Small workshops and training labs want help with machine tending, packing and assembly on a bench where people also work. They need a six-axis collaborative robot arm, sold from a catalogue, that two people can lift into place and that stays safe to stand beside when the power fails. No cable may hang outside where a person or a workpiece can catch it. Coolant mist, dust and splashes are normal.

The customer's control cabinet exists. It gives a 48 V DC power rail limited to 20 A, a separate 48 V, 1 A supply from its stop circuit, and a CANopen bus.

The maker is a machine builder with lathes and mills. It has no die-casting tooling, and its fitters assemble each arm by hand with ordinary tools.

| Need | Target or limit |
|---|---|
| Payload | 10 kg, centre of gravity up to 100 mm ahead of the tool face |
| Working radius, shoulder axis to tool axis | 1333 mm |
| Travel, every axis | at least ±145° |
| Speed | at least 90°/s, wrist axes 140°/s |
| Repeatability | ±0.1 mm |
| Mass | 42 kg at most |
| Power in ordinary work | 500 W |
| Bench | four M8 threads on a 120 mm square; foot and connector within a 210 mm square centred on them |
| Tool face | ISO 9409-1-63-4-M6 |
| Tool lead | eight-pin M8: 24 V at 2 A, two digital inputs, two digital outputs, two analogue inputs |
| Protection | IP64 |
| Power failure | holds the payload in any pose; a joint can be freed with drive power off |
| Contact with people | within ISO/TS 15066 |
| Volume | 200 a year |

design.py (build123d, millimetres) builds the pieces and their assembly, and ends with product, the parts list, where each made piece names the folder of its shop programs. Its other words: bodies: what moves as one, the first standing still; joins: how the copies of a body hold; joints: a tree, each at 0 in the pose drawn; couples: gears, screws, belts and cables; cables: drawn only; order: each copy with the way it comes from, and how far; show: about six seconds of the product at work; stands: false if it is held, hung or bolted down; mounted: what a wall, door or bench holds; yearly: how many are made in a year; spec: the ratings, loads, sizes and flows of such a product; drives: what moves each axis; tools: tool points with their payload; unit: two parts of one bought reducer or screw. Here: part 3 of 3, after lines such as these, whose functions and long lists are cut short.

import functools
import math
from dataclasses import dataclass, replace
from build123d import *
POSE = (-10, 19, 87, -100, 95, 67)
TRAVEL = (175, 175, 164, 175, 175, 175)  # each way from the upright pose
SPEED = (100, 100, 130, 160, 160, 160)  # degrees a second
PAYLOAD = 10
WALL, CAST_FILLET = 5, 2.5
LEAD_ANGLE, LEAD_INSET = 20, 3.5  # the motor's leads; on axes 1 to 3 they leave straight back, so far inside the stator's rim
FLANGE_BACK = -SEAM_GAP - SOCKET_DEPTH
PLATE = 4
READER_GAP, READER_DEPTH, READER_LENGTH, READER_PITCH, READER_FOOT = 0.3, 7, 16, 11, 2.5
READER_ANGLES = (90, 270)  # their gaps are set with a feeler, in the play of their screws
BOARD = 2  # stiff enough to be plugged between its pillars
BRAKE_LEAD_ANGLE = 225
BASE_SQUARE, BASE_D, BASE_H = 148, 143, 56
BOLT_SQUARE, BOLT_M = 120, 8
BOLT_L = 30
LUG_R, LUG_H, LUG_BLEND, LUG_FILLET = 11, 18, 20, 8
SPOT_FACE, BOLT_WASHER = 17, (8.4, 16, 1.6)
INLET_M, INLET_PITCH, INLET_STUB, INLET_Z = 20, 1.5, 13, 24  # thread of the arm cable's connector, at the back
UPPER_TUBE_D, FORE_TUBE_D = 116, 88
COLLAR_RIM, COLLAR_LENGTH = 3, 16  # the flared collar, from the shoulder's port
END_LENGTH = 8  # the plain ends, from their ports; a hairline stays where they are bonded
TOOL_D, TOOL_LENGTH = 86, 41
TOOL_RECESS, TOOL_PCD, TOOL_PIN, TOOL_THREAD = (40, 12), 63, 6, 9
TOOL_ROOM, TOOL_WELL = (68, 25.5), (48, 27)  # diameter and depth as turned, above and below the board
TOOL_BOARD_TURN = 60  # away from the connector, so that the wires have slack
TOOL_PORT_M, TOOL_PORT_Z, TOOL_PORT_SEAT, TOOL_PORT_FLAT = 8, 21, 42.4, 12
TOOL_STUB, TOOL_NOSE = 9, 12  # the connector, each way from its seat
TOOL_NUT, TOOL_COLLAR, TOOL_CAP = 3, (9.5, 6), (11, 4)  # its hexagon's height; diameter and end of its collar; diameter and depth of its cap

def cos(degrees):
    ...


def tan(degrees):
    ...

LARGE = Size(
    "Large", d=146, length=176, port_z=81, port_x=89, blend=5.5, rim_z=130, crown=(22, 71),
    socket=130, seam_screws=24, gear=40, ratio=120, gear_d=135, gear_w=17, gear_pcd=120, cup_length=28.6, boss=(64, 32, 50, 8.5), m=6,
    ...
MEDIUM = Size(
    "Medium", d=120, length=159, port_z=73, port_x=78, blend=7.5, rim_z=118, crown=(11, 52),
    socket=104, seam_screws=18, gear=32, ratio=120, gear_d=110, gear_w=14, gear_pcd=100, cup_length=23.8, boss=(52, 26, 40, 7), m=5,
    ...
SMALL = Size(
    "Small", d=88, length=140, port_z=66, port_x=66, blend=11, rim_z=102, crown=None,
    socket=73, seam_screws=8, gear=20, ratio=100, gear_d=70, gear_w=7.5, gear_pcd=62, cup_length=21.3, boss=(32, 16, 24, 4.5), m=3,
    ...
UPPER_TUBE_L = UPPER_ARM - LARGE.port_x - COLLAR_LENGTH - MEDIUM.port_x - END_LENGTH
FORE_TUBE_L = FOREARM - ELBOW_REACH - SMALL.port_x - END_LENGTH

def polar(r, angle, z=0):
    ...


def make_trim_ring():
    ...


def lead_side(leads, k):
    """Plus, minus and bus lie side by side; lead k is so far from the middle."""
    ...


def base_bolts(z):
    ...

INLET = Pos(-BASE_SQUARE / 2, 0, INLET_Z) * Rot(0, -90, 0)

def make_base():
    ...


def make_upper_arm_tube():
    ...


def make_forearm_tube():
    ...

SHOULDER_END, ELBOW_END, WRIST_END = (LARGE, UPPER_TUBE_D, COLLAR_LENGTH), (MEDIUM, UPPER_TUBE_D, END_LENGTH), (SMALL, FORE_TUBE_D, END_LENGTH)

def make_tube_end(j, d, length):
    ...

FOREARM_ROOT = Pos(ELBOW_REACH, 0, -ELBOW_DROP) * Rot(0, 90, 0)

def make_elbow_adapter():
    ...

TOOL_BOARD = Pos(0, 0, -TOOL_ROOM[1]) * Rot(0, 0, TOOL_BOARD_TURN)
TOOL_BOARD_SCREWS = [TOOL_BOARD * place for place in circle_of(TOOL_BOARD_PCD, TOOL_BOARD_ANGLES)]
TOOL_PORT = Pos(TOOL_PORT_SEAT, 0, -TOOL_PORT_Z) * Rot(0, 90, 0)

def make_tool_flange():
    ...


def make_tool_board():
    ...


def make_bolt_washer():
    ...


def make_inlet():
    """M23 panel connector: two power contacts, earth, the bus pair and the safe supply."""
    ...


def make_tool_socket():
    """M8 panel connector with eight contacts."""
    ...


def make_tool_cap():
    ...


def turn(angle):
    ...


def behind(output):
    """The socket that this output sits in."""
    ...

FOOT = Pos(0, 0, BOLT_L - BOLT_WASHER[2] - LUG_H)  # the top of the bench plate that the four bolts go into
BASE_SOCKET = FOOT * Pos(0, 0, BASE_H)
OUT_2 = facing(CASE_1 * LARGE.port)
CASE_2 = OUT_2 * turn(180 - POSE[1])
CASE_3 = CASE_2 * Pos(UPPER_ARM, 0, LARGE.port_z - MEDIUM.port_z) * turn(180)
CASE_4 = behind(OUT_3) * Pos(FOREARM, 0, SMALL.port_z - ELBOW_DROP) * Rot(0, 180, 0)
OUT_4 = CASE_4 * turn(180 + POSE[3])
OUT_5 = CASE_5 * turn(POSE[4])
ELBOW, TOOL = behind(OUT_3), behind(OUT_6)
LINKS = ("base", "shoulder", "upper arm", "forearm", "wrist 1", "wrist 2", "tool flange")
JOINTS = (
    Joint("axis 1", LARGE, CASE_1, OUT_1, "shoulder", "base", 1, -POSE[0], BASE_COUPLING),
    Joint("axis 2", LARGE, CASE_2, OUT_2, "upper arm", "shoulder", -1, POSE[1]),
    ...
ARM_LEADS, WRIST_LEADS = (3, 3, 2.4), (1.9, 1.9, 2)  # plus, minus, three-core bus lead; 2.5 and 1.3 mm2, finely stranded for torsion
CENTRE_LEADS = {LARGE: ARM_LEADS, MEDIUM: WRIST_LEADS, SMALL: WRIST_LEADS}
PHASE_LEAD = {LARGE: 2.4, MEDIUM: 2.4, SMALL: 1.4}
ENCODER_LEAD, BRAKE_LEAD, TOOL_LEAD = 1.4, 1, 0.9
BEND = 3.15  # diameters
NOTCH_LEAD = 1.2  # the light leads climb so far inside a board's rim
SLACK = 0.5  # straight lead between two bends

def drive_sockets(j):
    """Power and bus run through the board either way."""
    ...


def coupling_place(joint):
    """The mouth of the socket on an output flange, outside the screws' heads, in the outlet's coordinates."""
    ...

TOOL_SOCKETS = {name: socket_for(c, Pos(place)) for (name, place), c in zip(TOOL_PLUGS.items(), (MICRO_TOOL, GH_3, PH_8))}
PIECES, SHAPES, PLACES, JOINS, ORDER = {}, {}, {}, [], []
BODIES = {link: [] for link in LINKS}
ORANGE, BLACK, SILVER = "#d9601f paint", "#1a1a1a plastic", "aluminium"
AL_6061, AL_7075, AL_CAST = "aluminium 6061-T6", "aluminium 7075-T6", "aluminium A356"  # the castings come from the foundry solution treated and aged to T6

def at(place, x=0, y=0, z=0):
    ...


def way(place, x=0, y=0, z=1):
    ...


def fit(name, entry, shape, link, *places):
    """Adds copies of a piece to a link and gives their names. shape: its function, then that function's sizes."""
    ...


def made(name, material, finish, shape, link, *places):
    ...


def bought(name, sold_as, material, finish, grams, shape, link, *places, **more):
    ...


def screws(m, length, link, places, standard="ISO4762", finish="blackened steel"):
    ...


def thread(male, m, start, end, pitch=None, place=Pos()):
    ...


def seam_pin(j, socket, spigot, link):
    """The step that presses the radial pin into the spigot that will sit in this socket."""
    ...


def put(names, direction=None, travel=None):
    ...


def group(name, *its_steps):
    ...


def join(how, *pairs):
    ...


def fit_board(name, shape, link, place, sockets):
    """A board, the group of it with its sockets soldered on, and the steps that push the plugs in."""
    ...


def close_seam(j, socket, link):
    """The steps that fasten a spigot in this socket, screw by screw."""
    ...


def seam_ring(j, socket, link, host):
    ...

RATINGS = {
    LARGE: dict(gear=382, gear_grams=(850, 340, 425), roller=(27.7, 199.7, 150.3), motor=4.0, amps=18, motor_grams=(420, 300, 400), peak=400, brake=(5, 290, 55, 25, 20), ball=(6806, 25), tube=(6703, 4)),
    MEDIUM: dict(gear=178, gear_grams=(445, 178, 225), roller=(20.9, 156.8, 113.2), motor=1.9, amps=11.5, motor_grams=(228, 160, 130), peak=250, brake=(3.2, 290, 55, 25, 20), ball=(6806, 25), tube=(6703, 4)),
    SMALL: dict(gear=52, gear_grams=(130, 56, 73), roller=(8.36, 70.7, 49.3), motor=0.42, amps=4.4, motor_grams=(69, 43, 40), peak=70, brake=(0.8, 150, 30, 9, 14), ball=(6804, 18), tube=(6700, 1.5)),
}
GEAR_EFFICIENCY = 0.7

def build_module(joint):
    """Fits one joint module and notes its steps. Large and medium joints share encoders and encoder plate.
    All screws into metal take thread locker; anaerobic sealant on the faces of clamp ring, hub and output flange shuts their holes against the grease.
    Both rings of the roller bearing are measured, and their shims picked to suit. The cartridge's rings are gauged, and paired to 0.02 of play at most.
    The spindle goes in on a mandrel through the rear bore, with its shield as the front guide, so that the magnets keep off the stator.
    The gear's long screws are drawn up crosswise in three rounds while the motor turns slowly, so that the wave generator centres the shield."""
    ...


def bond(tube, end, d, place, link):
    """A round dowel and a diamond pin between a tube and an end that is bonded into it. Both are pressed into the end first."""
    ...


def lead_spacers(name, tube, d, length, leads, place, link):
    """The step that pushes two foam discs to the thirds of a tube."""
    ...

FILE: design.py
def build_arm():
    j1, j2, j3, j4, j5, j6 = JOINTS
    base = made("Base", AL_6061, SILVER, (make_base,), "base", FOOT)
    inlet = bought("Base connector", "circular connector M23, panel, 3 power and 3 signal contacts, with its O-ring and flying leads, 60 V, 30 A, IP67", "brass, nickel plated", "nickel", 45, (make_inlet,), "base", FOOT * INLET, threads=[thread(True, INLET_M, 0, -INLET_STUB, INLET_PITCH)])
    washers = fit(f"Washer M{BOLT_M}", {"bought": f"ISO7089 M{BOLT_M}", "finish": "stainless steel"}, (make_bolt_washer,), "base", *[FOOT * p for p in base_bolts(LUG_H)])
    bolts = screws(BOLT_M, BOLT_L, "base", [FOOT * p for p in base_bolts(LUG_H + BOLT_WASHER[2])], finish="stainless steel")
    for joint in JOINTS:
        build_module(joint)

    low, high = CASE_2 * LARGE.port, CASE_3 * MEDIUM.port
    collar = made("Shoulder collar", AL_6061, SILVER, (make_tube_end, *SHOULDER_END), "upper arm", low)
    upper = made("Upper arm tube", AL_6061, SILVER, (make_upper_arm_tube,), "upper arm", low * Pos(0, 0, COLLAR_LENGTH))
    top = made("Upper arm end", AL_6061, SILVER, (make_tube_end, *ELBOW_END), "upper arm", high)
    low_pins, high_pins = bond(upper, collar, UPPER_TUBE_D, low * Pos(0, 0, COLLAR_LENGTH), "upper arm"), bond(upper, top, UPPER_TUBE_D, high * Pos(0, 0, END_LENGTH), "upper arm")
    spacers = lead_spacers("Upper arm lead spacer", upper, UPPER_TUBE_D, UPPER_TUBE_L, ARM_LEADS, low * Pos(0, 0, COLLAR_LENGTH), "upper arm")
    pinned = group("upper arm end", put(top), put(high_pins, way(high), 40))
    upper_arm = group(
        "upper arm", put(collar), put(low_pins, way(low), 40), put(upper, way(low), 35), spacers, put(pinned, way(low), 35),
        seam_pin(LARGE, low, collar, "upper arm"), seam_pin(MEDIUM, high, top, "upper arm"),
    )

    root, tip = ELBOW * FOREARM_ROOT, CASE_4 * SMALL.port
    adapter = made("Elbow adapter", AL_CAST, "#d4d4d6 paint", (make_elbow_adapter,), "forearm", ELBOW)
    fore = made("Forearm tube", AL_6061, SILVER, (make_forearm_tube,), "forearm", root)
    end = made("Forearm end", AL_6061, SILVER, (make_tube_end, *WRIST_END), "forearm", tip)
    trim = made("Forearm trim ring", "rubber NBR", "black rubber", (make_trim_ring,), "forearm", root)
    join("press", (trim[0], fore[0]))  # stretched over the tube's end
    root_pins, tip_pins = bond(fore, adapter, FORE_TUBE_D, root, "forearm"), bond(fore, end, FORE_TUBE_D, tip * Pos(0, 0, END_LENGTH), "forearm")
    spacers = lead_spacers("Forearm lead spacer", fore, FORE_TUBE_D, FORE_TUBE_L, WRIST_LEADS, root, "forearm")
    pinned = group("forearm end", put(end), put(tip_pins, way(tip), 40))
    forearm = group(
        "forearm", put(adapter), put(root_pins, way(root), 40), put(fore, way(root), 35), spacers, put(pinned, way(root), 35),
        seam_pin(SMALL, tip, end, "forearm"), {"put": trim, "in_place": "threaded"},
    )

    flange = made("Tool flange", AL_6061, SILVER, (make_tool_flange,), "tool flange", TOOL)
    _, board, plugging = fit_board("Tool board", (make_tool_board,), "tool flange", TOOL * TOOL_BOARD, TOOL_SOCKETS)
    board_screws = screws(2.5, 6, "tool flange", [TOOL * p * Pos(0, 0, BOARD) for p in TOOL_BOARD_SCREWS])
    threads = [thread(True, TOOL_PORT_M, 0, -TOOL_STUB, 1), thread(True, TOOL_PORT_M, TOOL_COLLAR[1], TOOL_NOSE, 1)]
    socket = bought("Tool connector", "circular connector M8 A, 8 pins, panel, front mount, with its O-ring and flying leads, 30 V, 2 A", "brass, nickel plated", "nickel", 5, (make_tool_socket,), "tool flange", TOOL * TOOL_PORT, threads=threads)
    cover = bought("Tool connector cap", "sealing cap M8 x 1", "PA6", BLACK, 0.3, (make_tool_cap,), "tool flange", TOOL * TOOL_PORT, threads=[thread(False, TOOL_PORT_M, TOOL_NOSE - TOOL_CAP[1], TOOL_NOSE, 1)])
    tool = group("tool", put(flange), put(board, way(TOOL), 26), put(board_screws, way(TOOL), 32), put(socket, way(TOOL * TOOL_PORT), 12), put(cover, way(TOOL * TOOL_PORT), 6), *plugging)

    # sockets from the base outward: size, place, link, the piece that has it
    seams = [
        (LARGE, BASE_SOCKET, "base", base[0]), (LARGE, behind(OUT_2), "shoulder", j1.housing), (LARGE, low, "upper arm", j2.housing), (MEDIUM, high, "upper arm", j3.housing),
        (MEDIUM, ELBOW, "forearm", adapter[0]), (SMALL, tip, "forearm", j4.housing), (SMALL, behind(OUT_4), "wrist 1", j5.housing), (SMALL, behind(OUT_5), "wrist 2", j6.housing), (SMALL, TOOL, "tool flange", flange[0]),
    ]
    fasten = [close_seam(*seam[:3]) for seam in seams]
    away = [way(seam[1], z=-1) for seam in seams]
    shoulder = group("shoulder", put(j2.module), put(upper_arm, way(low), 15), *fasten[2], put(j1.module, away[1], 15), *fasten[1])
    hand = group("hand", put(j6.module), put(tool, away[8], 15), *fasten[8], put(j5.module, way(OUT_5), 15), *fasten[7])
    ORDER.extend([
        put(base), put(inlet, way(INLET), 15), put(washers, [0, 0, 1], 45), put(bolts, [0, 0, 1], 75), put(shoulder, [0, 0, 1], 15), *fasten[0],
        put(j3.module, away[3], 15), *fasten[3], put(forearm, away[4], 15), *fasten[4], put(j4.module, away[5], 15), *fasten[5], put(hand, away[6], 15), *fasten[6],
        *[seam_ring(*seam) for seam in seams], *[step for joint in JOINTS for step in joint.closing],
    ])
    return base + bolts


MOUNTED = build_arm()


# ================================================================ the harness
# Each joint keeps its own three leads, from its board through its cable tube: they are threaded with their contacts crimped on, and these are then clicked into the plugs.
# The split grips are put round them in the middle of the travel, with the leads untwisted and 2 mm slack, so that they twist by the axis' angle and no more.
# Every seam parts at a plug: base and elbow at the coupling on the output flange, the tool flange at its board, the others under the cap of the housing whose port they enter.
# Loops in base, elbow and tool flange let these seams be held 100 mm open for that. With its grip pulled out, a drive board lifts off over the plugs.
# The panel connectors are screwed in while their flying leads are still loose.
TOOL_COLOURS = ("blue", "white", "brown", "green", "yellow", "grey", "pink", "red")
TOOL_LOOP = 8.7  # the tool's wires turn back so high above their board
FLANGE_LOOP = (24, -12.3)  # the loop in the tool flange: radius, height
BASE_LOOP = (25, -30)  # its far corner
ELBOW_LOOP = ((-24, -22, -28), (22, -22, -42), (22, 0, -52))  # its corners, down the elbow
CABLES = []


def spot(place, x=0, y=0, z=0):
    return (place * Pos(x, y, z)).position


def lay(d, colour, corners):
    """Adds a lead through (link, point) corners, with a round bend at each."""
    links, points = zip(*corners)
    runs = [(b - a).normalized() for a, b in zip(points, points[1:])]
    through = [(links[0], points[0], runs[0])]
    for link, point, before, after in zip(links[1:], points[1:], runs, runs[1:]):
        cut = BEND * d * tan(before.get_angle(after) / 2)
        through += [(link, point - before * cut, before), (link, point + after * cut, after)] if cut > 1 else [(link, point, (before + after).normalized())]
    through.append((links[-1], points[-1], runs[-1]))
    CABLES.append({"d": d, "finish": f"{colour} rubber", "through": [[link, [round(v, 2) for v in point], [round(v, 4) for v in run]] for link, point, run in through]})


def twisted(start, end, side, link):
    """The corners of a lead that lies so far to the side of the line between two frames, and winds from the y of one to the y of the other."""
    line, first = end.position - start.position, Vector(way(start, 0, 1, 0))
    angle = first.get_signed_angle(Vector(way(end, 0, 1, 0)), line)
    return [(link, start.position + line * (k / 4) + first.rotate(Axis((0, 0, 0), line), angle * k / 4) * side) for k in range(5)]


def alongside(place, corners, side, link):
    """The corners of a lead that keeps so far to the right of a path, as seen down the z of this place."""
    points = [Vector(corner) for corner in corners]
    rights = [(b - a).cross(Vector(0, 0, 1)).normalized() for a, b in zip(points, points[1:])]
    mitres = [(a + b) / (1 + a.dot(b)) for a, b in zip(rights[:1] + rights, rights + rights[-1:])]
    return [(link, spot(place, *(point + mitre * side))) for point, mitre in zip(points, mitres)]


def leaves(socket, pole=None):
    """Where a lead leaves its plug, on the top of the board; a lead of several cores leaves in the middle."""
    c, mouth = socket
    return spot(mouth, c.plug_out, 0 if pole is None else (pole - (c.poles - 1) / 2) * c.pitch, c.height / 2)


def plugged(sockets, where, k):
    """The same for lead k of the trunk: plus, minus or bus."""
    return leaves(sockets[f"{where} bus"]) if k == 2 else leaves(sockets[f"{where} power"], 1 - k)


def gallery(j):
    """Radius of the room between turret and wall."""
    return (j.turret / 2 + j.r - WALL) / 2


def board_loop(j, k):
    """Lead k from its plug to the grip, on the top of the board: the power pair turns right round, the bus lead by a quarter."""
    leads, (x, y, z) = CENTRE_LEADS[j], plugged(drive_sockets(j), "centre", k)
    side, bend = lead_side(leads, k), BEND * leads[k] + SLACK
    first = (x, y + bend / 2, z) if k == 2 else (x - bend - side, y, z)
    return [(x, y, z), first, (first[0], side, bend + SLACK), (0, side, bend + SLACK)]


def by_centre(joint, k):
    """From the board down the cable tube to the output face; the length between the two grips takes the joint's twist."""
    j = joint.size
    top, coil = joint.case * Pos(0, 0, j.board_z + BOARD), twisted(joint.case * Pos(0, 0, j.plate_z - 5), joint.outlet, lead_side(CENTRE_LEADS[j], k), joint.case_link)
    return [*[(joint.case_link, spot(top, *corner)) for corner in board_loop(j, k)], *coil[:-1], (joint.output_link, coil[-1][1])]


def by_port(joint, k, leads, beyond=None):
    """From the board's flat edge down beside the turret and out of the port. On the way down the three make a half turn, if the grip beyond asks for it."""
    j, link, side, bend = joint.size, joint.case_link, lead_side(leads, k), BEND * leads[k]
    x, y, z = plugged(drive_sockets(j), "port", k) + (0, 0, j.board_z + BOARD)
    sense = round(Plane(beyond or joint.case).y_dir.dot(Plane(joint.case).y_dir))
    high, low = (joint.case * Pos(gallery(j), 0, height) for height in (j.brake_z + 2, j.port_z + BEND * max(leads) + 4))
    over = [(x, y, z), (x + bend + SLACK, y, z), (x + bend + SLACK, y, z - 1.5 * bend)]
    out = [(gallery(j), sense * side, j.port_z), (j.port_x - 8, sense * side, j.port_z)]
    return [(link, spot(joint.case, *corner)) for corner in over] + twisted(high, low * turn(90 - 90 * sense), side, link) + [(link, spot(joint.case, *corner)) for corner in out]


def to_coupling(joint, k):
    """From the board, round the heads of the output's screws, to the back of the socket on the flange."""
    c, leads = joint.coupling, CENTRE_LEADS[joint.size]
    (x, y, z), bend = spot(coupling_place(joint), -c.depth, 0, c.height / 2), BEND * max(leads) + SLACK
    far, low = x - bend - lead_side(leads, 0), FLANGE_BACK - bend
    return by_centre(joint, k) + alongside(joint.outlet, [(0, 0, low), (far, 0, low), (far, y, z), (x, y, z)], lead_side(leads, k), joint.output_link)


def from_coupling(joint, k, place, loop):
    """From the plug on that socket through the corners of a loop, in the coordinates of this place."""
    c, mouth = joint.coupling, place.inverse() * joint.outlet * coupling_place(joint)
    start = [spot(mouth, x, 0, c.height / 2) for x in (c.plug_out, 3 * c.plug_out)]
    return alongside(place, [*start, *loop], lead_side(CENTRE_LEADS[joint.size], k), joint.output_link)


def to_tool(joint, k):
    """From the last board, two thirds of the way round the room in the tool flange, and down to the tool board."""
    (r, z), top = FLANGE_LOOP, TOOL * TOOL_BOARD * Pos(0, 0, BOARD)
    ring = [polar(r / cos(30), angle, z) for angle in range(210, 360 + TOOL_BOARD_TURN, 60)]
    loop = [(0, 0, z), (-r, 0, z), *ring, polar(r, TOOL_BOARD_TURN, z), polar(r / 2, TOOL_BOARD_TURN, z)]
    mouth = plugged(TOOL_SOCKETS, "centre", k)
    return by_centre(joint, k) + alongside(TOOL, loop, lead_side(WRIST_LEADS, k), "tool flange") + [("tool flange", spot(top, *corner)) for corner in (mouth + (3.5, 0, 0), mouth)]


def lay_trunk():
    """Plus, minus and bus from the base's connector to the tool board."""
    j1, j2, j3, j4, j5, j6 = JOINTS
    for k, colour in enumerate(("red", "black", "green")):
        d, side = ARM_LEADS[k], lead_side(ARM_LEADS, k)
        lay(d, colour, from_coupling(j1, k, FOOT, [(*BASE_LOOP, INLET_Z), (BASE_LOOP[0], 0, INLET_Z), (INLET_STUB - BASE_SQUARE / 2, 0, INLET_Z)]))
        lay(d, colour, to_coupling(j1, k))
        lay(d, colour, by_centre(j2, k) + by_port(j1, k, ARM_LEADS, j2.outlet)[::-1])
        lay(d, colour, by_port(j2, k, ARM_LEADS) + twisted(CASE_2 * LARGE.port * Pos(0, 0, 60), CASE_3 * MEDIUM.port * Pos(0, 0, 60), side, "upper arm") + by_port(j3, k, ARM_LEADS)[::-1])
        d, side = WRIST_LEADS[k], lead_side(WRIST_LEADS, k)
        lay(d, colour, to_coupling(j3, k))
        elbow = from_coupling(j3, k, ELBOW, [*ELBOW_LOOP, FOREARM_ROOT.position])
        forearm = twisted(ELBOW * FOREARM_ROOT * Pos(0, 0, 60) * turn(180), CASE_4 * SMALL.port * Pos(0, 0, 60), side, "forearm")
        lay(d, colour, elbow + forearm + by_port(j4, k, WRIST_LEADS)[::-1])
        for inner, outer in ((j4, j5), (j5, j6)):
            lay(d, colour, by_centre(inner, k) + by_port(outer, k, WRIST_LEADS, inner.outlet)[::-1])
        lay(d, colour, to_tool(j6, k))


def lay_tool():
    """Eight wires from the tool board, in a loop, to the back of the connector."""
    top = TOOL * TOOL_BOARD * Pos(0, 0, BOARD)
    for pole, colour in enumerate(TOOL_COLOURS):
        (x, y, z), out = leaves(TOOL_SOCKETS["tool"], pole), BEND * TOOL_LEAD + 0.5
        loop = [spot(top, *corner) for corner in ((x, y, z), (x + out, y, z), (x + out, y, TOOL_LOOP), (x - 2 * out, y, TOOL_LOOP))]
        aside, rise, _ = polar(1.5, 360 * pole / len(TOOL_COLOURS))
        high, low = BOARD + TOOL_LOOP - TOOL_ROOM[1], rise - TOOL_PORT_Z
        end = [spot(TOOL, TOOL_PORT_SEAT - TOOL_STUB - back, aside, height) for back, height in ((12, high), (4, low), (0, low))]
        lay(TOOL_LEAD, colour, [("tool flange", point) for point in loop + end])


def lay_joint(joint):
    """The leads of one joint's motor, brake and encoders."""
    j, link, sockets = joint.size, joint.case_link, drive_sockets(joint.size)
    top, d, rim = j.board_z + BOARD, PHASE_LEAD[j], j.board_d / 2 - NOTCH_LEAD
    sideways = [(j.motor[0] / 2 - 2.3, j.winding_z - 1), (gallery(j), j.winding_z - 1), (gallery(j), j.brake_z + 2)]
    straight = [(j.motor[0] / 2 - LEAD_INSET, z) for z in (j.winding_z, j.turret_z + 4)]
    for k, colour in zip((-1, 0, 1), ("yellow", "blue", "white")):
        hole, (x, y, z) = joint.case * turn(LEAD_ANGLE) * Pos(0, k * (d + 0.1)), leaves(sockets["motor"], k + 1) + (0, 0, top)
        low = [spot(hole, r, 0, height) for r, height in (sideways if j is SMALL else straight)]
        high = [spot(joint.case, *corner) for corner in ((x + BEND * d + 0.5, y, z - 1.6 * BEND * d), (x + BEND * d + 0.5, y, z), (x, y, z))]
        lay(d, colour, [(link, point) for point in low + high])
    light = [(BRAKE_LEAD, colour, "brake", BRAKE_LEAD_ANGLE, pole, j.brake[0] / 2, j.plate_z - 4) for pole, colour in enumerate(("red", "black"))]
    for name, angle in zip(("motor encoder", "output encoder"), READER_ANGLES):
        light.append((ENCODER_LEAD, "grey", name, angle, None, j.track / 2 + READER_GAP + READER_DEPTH, j.plate_z + PLATE + 2))
    for d, colour, name, angle, pole, r, z in light:
        plug, side, height = spot(turn(-angle), *leaves(sockets[name], pole))
        corners = ((r, z), (rim, z), (rim, top + height), (plug, top + height))
        lay(d, colour, [(link, spot(joint.case * turn(angle), r, side, z)) for r, z in corners])


lay_trunk()
lay_tool()
for each in JOINTS:
    lay_joint(each)


@functools.cache
def shape_of(function, *sizes):
    return function(*sizes)


def copies(name):
    return [place * shape_of(*SHAPES[name]) for place in PLACES[name]]


if __name__ == "__main__":
    assembly = Compound(children=[
        *copies("Base"),  # Base
        *copies("Base connector"),  # Base connector
        *copies("Washer M8"),  # Washer M8
        *copies("Cap screw M8x30"),  # Cap screw M8x30
        *copies("Large bearing housing"),  # Large bearing housing
        *copies("Lip seal 76x90"),  # Lip seal 76x90
        *copies("Large roller bearing outer ring"),  # Large roller bearing outer ring
        *copies("Large roller bearing inner ring"),  # Large roller bearing inner ring
        *copies("Large outer shim"),  # Large outer shim
        *copies("Large inner shim"),  # Large inner shim
        *copies("O-ring 100x1.5"),  # O-ring 100x1.5
        *copies("O-ring 108x1.5"),  # O-ring 108x1.5
        *copies("Large output hub"),  # Large output hub
        *copies("Hardened dowel 5x35"),  # Hardened dowel 5x35
        *copies("Large gear spacer"),  # Large gear spacer
        *copies("Large circular spline"),  # Large circular spline
        *copies("Cap screw M3x50"),  # Cap screw M3x50
        *copies("Large flexspline"),  # Large flexspline
        *copies("Large clamp ring"),  # Large clamp ring
        *copies("Large cable tube"),  # Large cable tube
        *copies("Large cable liner"),  # Large cable liner
        *copies("Large housing"),  # Large housing
        *copies("Arm guide pin"),  # Arm guide pin
        *copies("Large motor stator"),  # Large motor stator
        *copies("Large motor windings"),  # Large motor windings
        *copies("Large motor rotor"),  # Large motor rotor
        *copies("Large motor shaft"),  # Large motor shaft
        *copies("Arm wave washer"),  # Arm wave washer
        *copies("Bearing 6806 outer ring"),  # Bearing 6806 outer ring
        *copies("Bearing 6806 inner ring"),  # Bearing 6806 inner ring
        *copies("Bearing 6703 outer ring"),  # Bearing 6703 outer ring
        *copies("Bearing 6703 inner ring"),  # Bearing 6703 inner ring
        *copies("Lip seal 17x21"),  # Lip seal 17x21
        *copies("Large motor shield"),  # Large motor shield
        *copies("Lip seal 32x38"),  # Lip seal 32x38
        *copies("Large wave generator"),  # Large wave generator
        *copies("Cap screw M3x10"),  # Cap screw M3x10
        *copies("Cap screw M6x80"),  # Cap screw M6x80
        *copies("Large output flange"),  # Large output flange
        *copies("Cap screw M10x50"),  # Cap screw M10x50
        *copies("Base coupling socket"),  # Base coupling socket
        *copies("Base coupling plug"),  # Base coupling plug
        *copies("Large slide ring"),  # Large slide ring
        *copies("Parallel key"),  # Parallel key
        *copies("Large brake body"),  # Large brake body
        *copies("Large brake armature"),  # Large brake armature
        *copies("Large brake disc"),  # Large brake disc
        *copies("Large brake hub"),  # Large brake hub
        *copies("Arm encoder plate"),  # Arm encoder plate
        *copies("Cap screw M3x30"),  # Cap screw M3x30
        *copies("Arm motor encoder ring"),  # Arm motor encoder ring
        *copies("Arm motor encoder reader"),  # Arm motor encoder reader
        *copies("Cap screw M2x5"),  # Cap screw M2x5
        *copies("Arm output encoder ring"),  # Arm output encoder ring
        *copies("Arm output encoder reader"),  # Arm output encoder reader
        *copies("Pillar M3x11"),  # Pillar M3x11
        *copies("Pillar M3x6"),  # Pillar M3x6
        *copies("Arm drive board"),  # Arm drive board
        *copies("Arm power socket"),  # Arm power socket
        *copies("Arm power plug"),  # Arm power plug
        *copies("Bus socket"),  # Bus socket
        *copies("Bus plug"),  # Bus plug
        *copies("Arm motor socket"),  # Arm motor socket
        *copies("Arm motor plug"),  # Arm motor plug
        *copies("Signal socket"),  # Signal socket
        *copies("Signal plug"),  # Signal plug
        *copies("Encoder socket"),  # Encoder socket
        *copies("Encoder plug"),  # Encoder plug
        *copies("Arm heat bridge"),  # Arm heat bridge
        *copies("Cap screw M3x25"),  # Cap screw M3x25
        *copies("Gap pad"),  # Gap pad
        *copies("Large lead grip"),  # Large lead grip
        *copies("Seam pin"),  # Seam pin
        *copies("Large cap gasket"),  # Large cap gasket
        *copies("Large cap"),  # Large cap
        *copies("Sealing screw M3x6"),  # Sealing screw M3x6
        *copies("Medium bearing housing"),  # Medium bearing housing
        *copies("Lip seal 56x70"),  # Lip seal 56x70
        *copies("Medium roller bearing outer ring"),  # Medium roller bearing outer ring
        *copies("Medium roller bearing inner ring"),  # Medium roller bearing inner ring
        *copies("Medium outer shim"),  # Medium outer shim
        *copies("Medium inner shim"),  # Medium inner shim
        *copies("O-ring 80x1.5"),  # O-ring 80x1.5
        *copies("O-ring 88x1.5"),  # O-ring 88x1.5
        *copies("Medium output hub"),  # Medium output hub
        *copies("Hardened dowel 4x32"),  # Hardened dowel 4x32
        *copies("Medium gear spacer"),  # Medium gear spacer
        *copies("Medium circular spline"),  # Medium circular spline
        *copies("Medium flexspline"),  # Medium flexspline
        *copies("Medium clamp ring"),  # Medium clamp ring
        *copies("Medium cable tube"),  # Medium cable tube
        *copies("Medium cable liner"),  # Medium cable liner
        *copies("Medium housing"),  # Medium housing
        *copies("Medium motor stator"),  # Medium motor stator
        *copies("Medium motor windings"),  # Medium motor windings
        *copies("Medium motor rotor"),  # Medium motor rotor
        *copies("Medium motor shaft"),  # Medium motor shaft
        *copies("Medium motor shield"),  # Medium motor shield
        *copies("Medium wave generator"),  # Medium wave generator
        *copies("Cap screw M5x70"),  # Cap screw M5x70
        *copies("Medium output flange"),  # Medium output flange
        *copies("Cap screw M8x45"),  # Cap screw M8x45
        *copies("Elbow coupling socket"),  # Elbow coupling socket
        *copies("Elbow coupling plug"),  # Elbow coupling plug
        *copies("Medium slide ring"),  # Medium slide ring
        *copies("Medium brake body"),  # Medium brake body
        *copies("Medium brake armature"),  # Medium brake armature
        *copies("Medium brake disc"),  # Medium brake disc
        *copies("Medium brake hub"),  # Medium brake hub
        *copies("Elbow drive board"),  # Elbow drive board
        *copies("Wrist power socket"),  # Wrist power socket
        *copies("Wrist power plug"),  # Wrist power plug
        *copies("Medium lead grip"),  # Medium lead grip
        *copies("Medium cap gasket"),  # Medium cap gasket
        *copies("Medium cap"),  # Medium cap
        *copies("Small bearing housing"),  # Small bearing housing
        *copies("Lip seal 35x47"),  # Lip seal 35x47
        *copies("Small roller bearing outer ring"),  # Small roller bearing outer ring
        *copies("Small roller bearing inner ring"),  # Small roller bearing inner ring
        *copies("Small outer shim"),  # Small outer shim
        *copies("Small inner shim"),  # Small inner shim
        *copies("O-ring 55x1"),  # O-ring 55x1
        *copies("Small output hub"),  # Small output hub
        *copies("Hardened dowel 2.5x24"),  # Hardened dowel 2.5x24
        *copies("Small gear spacer"),  # Small gear spacer
        *copies("Small circular spline"),  # Small circular spline
        *copies("Cap screw M3x45"),  # Cap screw M3x45
        *copies("Small flexspline"),  # Small flexspline
        *copies("Small clamp ring"),  # Small clamp ring
        *copies("Small cable tube"),  # Small cable tube
        *copies("Small cable liner"),  # Small cable liner
        *copies("Small housing"),  # Small housing
        *copies("Wrist guide pin"),  # Wrist guide pin
        *copies("Small motor stator"),  # Small motor stator
        *copies("Small motor windings"),  # Small motor windings
        *copies("Small motor rotor"),  # Small motor rotor
        *copies("Small motor shaft"),  # Small motor shaft
        *copies("Wrist wave washer"),  # Wrist wave washer
        *copies("Bearing 6804 outer ring"),  # Bearing 6804 outer ring
        *copies("Bearing 6804 inner ring"),  # Bearing 6804 inner ring
        *copies("Bearing 6700 outer ring"),  # Bearing 6700 outer ring
        *copies("Bearing 6700 inner ring"),  # Bearing 6700 inner ring
        *copies("Lip seal 10x14"),  # Lip seal 10x14
        *copies("Small motor shield"),  # Small motor shield
        *copies("Lip seal 22x28"),  # Lip seal 22x28
        *copies("Small wave generator"),  # Small wave generator
        *copies("Cap screw M2x8"),  # Cap screw M2x8
        *copies("Cap screw M3x55"),  # Cap screw M3x55
        *copies("Small output flange"),  # Small output flange
        *copies("Cap screw M5x40"),  # Cap screw M5x40
        *copies("Small slide ring"),  # Small slide ring
        *copies("Small brake body"),  # Small brake body
        *copies("Small brake armature"),  # Small brake armature
        *copies("Small brake disc"),  # Small brake disc
        *copies("Small brake hub"),  # Small brake hub
        *copies("Wrist encoder plate"),  # Wrist encoder plate
        *copies("Wrist motor encoder ring"),  # Wrist motor encoder ring
        *copies("Wrist motor encoder reader"),  # Wrist motor encoder reader
        *copies("Wrist output encoder ring"),  # Wrist output encoder ring
        *copies("Wrist output encoder reader"),  # Wrist output encoder reader
        *copies("Wrist drive board"),  # Wrist drive board
        *copies("Wrist motor socket"),  # Wrist motor socket
        *copies("Wrist motor plug"),  # Wrist motor plug
        *copies("Small lead grip"),  # Small lead grip
        *copies("Small cap gasket"),  # Small cap gasket
        *copies("Small cap"),  # Small cap
        *copies("Shoulder collar"),  # Shoulder collar
        *copies("Upper arm tube"),  # Upper arm tube
        *copies("Upper arm end"),  # Upper arm end
        *copies("Dowel pin"),  # Dowel pin
        *copies("Diamond pin"),  # Diamond pin
        *copies("Upper arm lead spacer"),  # Upper arm lead spacer
        *copies("Elbow adapter"),  # Elbow adapter
        *copies("Forearm tube"),  # Forearm tube
        *copies("Forearm end"),  # Forearm end
        *copies("Forearm trim ring"),  # Forearm trim ring
        *copies("Forearm lead spacer"),  # Forearm lead spacer
        *copies("Tool flange"),  # Tool flange
        *copies("Tool board"),  # Tool board
        *copies("Tool power socket"),  # Tool power socket
        *copies("Tool power plug"),  # Tool power plug
        *copies("Tool lead socket"),  # Tool lead socket
        *copies("Tool lead plug"),  # Tool lead plug
        *copies("Cap screw M2.5x6"),  # Cap screw M2.5x6
        *copies("Tool connector"),  # Tool connector
        *copies("Tool connector cap"),  # Tool connector cap
        *copies("Countersunk screw M4x12"),  # Countersunk screw M4x12
        *copies("Large seam ring"),  # Large seam ring
        *copies("Medium seam ring"),  # Medium seam ring
        *copies("Small seam ring"),  # Small seam ring
    ])


def hinges(k, joint):
    """The controller ends the travel, and keeps the wrist off the shoulder when the elbow folds."""
    axis = {"type": "hinge", "at": at(joint.case), "axis": way(joint.case, z=joint.sense)}
    return [
        {"name": joint.name, "on": LINKS[k], "moves": LINKS[k + 1], **axis, "range": [-TRAVEL[k] - POSE[k], TRAVEL[k] - POSE[k]]},
        {"name": f"{joint.name} rotor", "on": joint.case_link, "moves": f"{joint.name} rotor", **axis},
    ]


def move(seconds, *angles):
    return {"move": {joint.name: angle - now for joint, angle, now in zip(JOINTS, angles, POSE)}, "seconds": seconds}


product = {
    "name": "Six-axis collaborative robot arm, 10 kg, 1333 mm",
    "yearly": 200,
    "pieces": PIECES,
    "bodies": BODIES,
    "joins": JOINS,
    "joints": [hinge for k, joint in enumerate(JOINTS) for hinge in hinges(k, joint)],
    "couples": [  # where the housing is the moving link, the spindle turns with the joint's sense
        {"follows": f"{joint.name} rotor", "drive": joint.name, "ratio": joint.size.ratio * (1 if joint.case_link == LINKS[k + 1] else -1), "between": joint.mesh, "unit": True}
        for k, joint in enumerate(JOINTS)
    ],
    "drives": [
        {"joint": joint.name, "by": joint.motor, "rated": round(RATINGS[joint.size]["motor"] * joint.size.ratio * GEAR_EFFICIENCY), "peak": RATINGS[joint.size]["peak"], "speed": speed, "brake": True}
        for joint, speed in zip(JOINTS, SPEED)
    ],
    "tools": [{"on": "Tool flange-1", "at": at(TOOL, z=-TOOL_LENGTH), "payload_kg": PAYLOAD}],
    # Power rail: 48 V, 10 A in work, from the control box's 20 A breaker and two contactors through the base connector and from board to board (red and black).
    #   Mega-Fit plugs and the base's coupling, 23 A, and 2.5 mm2 leads reach axis 3. Its board feeds the wrist through a slow 12 A fuse, ahead of the first 13 A plug and 1.3 mm2 lead.
    #   Wrist and tool take 10 A with all at their rating; the controller keeps them to that over any 10 s, and to 20 A for half a second. The tool board has a 2 A fuse.
    #   The box's chopper and braking resistor lie on the arm's side of the contactors and hold the rail under 54 V; a suppressor diode on each board takes the spikes.
    #   The rail's 0 V is never switched, and is the return of the bus and of the safe supply; the connector's shell earths the base.
    # Safe supply: 48 V, 0.6 A in work and 0.8 A while a brake opens, from the box's 1 A fuse and its own safety relay, ahead of the contactors (third core of the green lead).
    #   Through a 0.5 A fuse on each drive board it feeds the brake, 12 V for the gate drivers and, from that, 3.3 V for controller, bus and encoders; both converters switch, and bear 60 V.
    #   No motor can feed it. The stop button slows the arm for 0.3 s, then relay and contactors open: the gates lose their supply and the brakes close, whatever the boards do.
    #   A brake switch that has shorted blows the board's fuse. To free a person, the box's hold-to-run button gives the safe supply alone, and the chosen brake opens without drive power.
    # Motors: three half bridges on the joint's own board, with a thermistor; at peak torque 21.4 A on axes 1 and 2, 18 A on axis 3, 10.5 A on the wrist (yellow, blue and white).
    # Brakes: a low-side switch on that board, pulsed to 24 V, 0.5 A to release, one brake after the other, and to 12 V to hold (thin red and black).
    # Encoders: two four-core leads (grey) to that board's controller, both absolute with SSI. The motor's gives the rotor's angle from the start, and the joint's fine position.
    #   The output's only tells which turn the motor is in, for which 25 mrad is near enough.
    # Tool: the tool board makes 24 V, 2 A and, from that, 3.3 V; 24 V, 0 V, two inputs, two outputs and two analogue inputs go by eight wires to the M8 connector.
    "cables": CABLES,
    "order": ORDER,
    "show": [
        move(1.3, -40, 25, 75, -10, 90, 70), move(0.6, -40, 40, 80, -30, 90, 70), move(0.6, -40, 15, 70, 5, 90, 70),
        move(1.3, 60, 10, 60, 20, 50, -115), move(0.7, 60, 42, 70, -22, 90, -115), move(1.6, *POSE),
    ],
    "stands": False,
    "mounted": MOUNTED,
    "spec": {
        "grams": 37000, "volts": 48, "watts": 500, "ip": 64,
        "mates": [["Tool flange-1", f"PCD {TOOL_PCD}"], ["Base-1", f"holes {BOLT_SQUARE}"]],
        "loads": [{"on": "Tool flange-1", "newtons": 9.81 * PAYLOAD, "way": [0, 0, -1], "at": at(TOOL, z=-TOOL_LENGTH)}],
    },
}
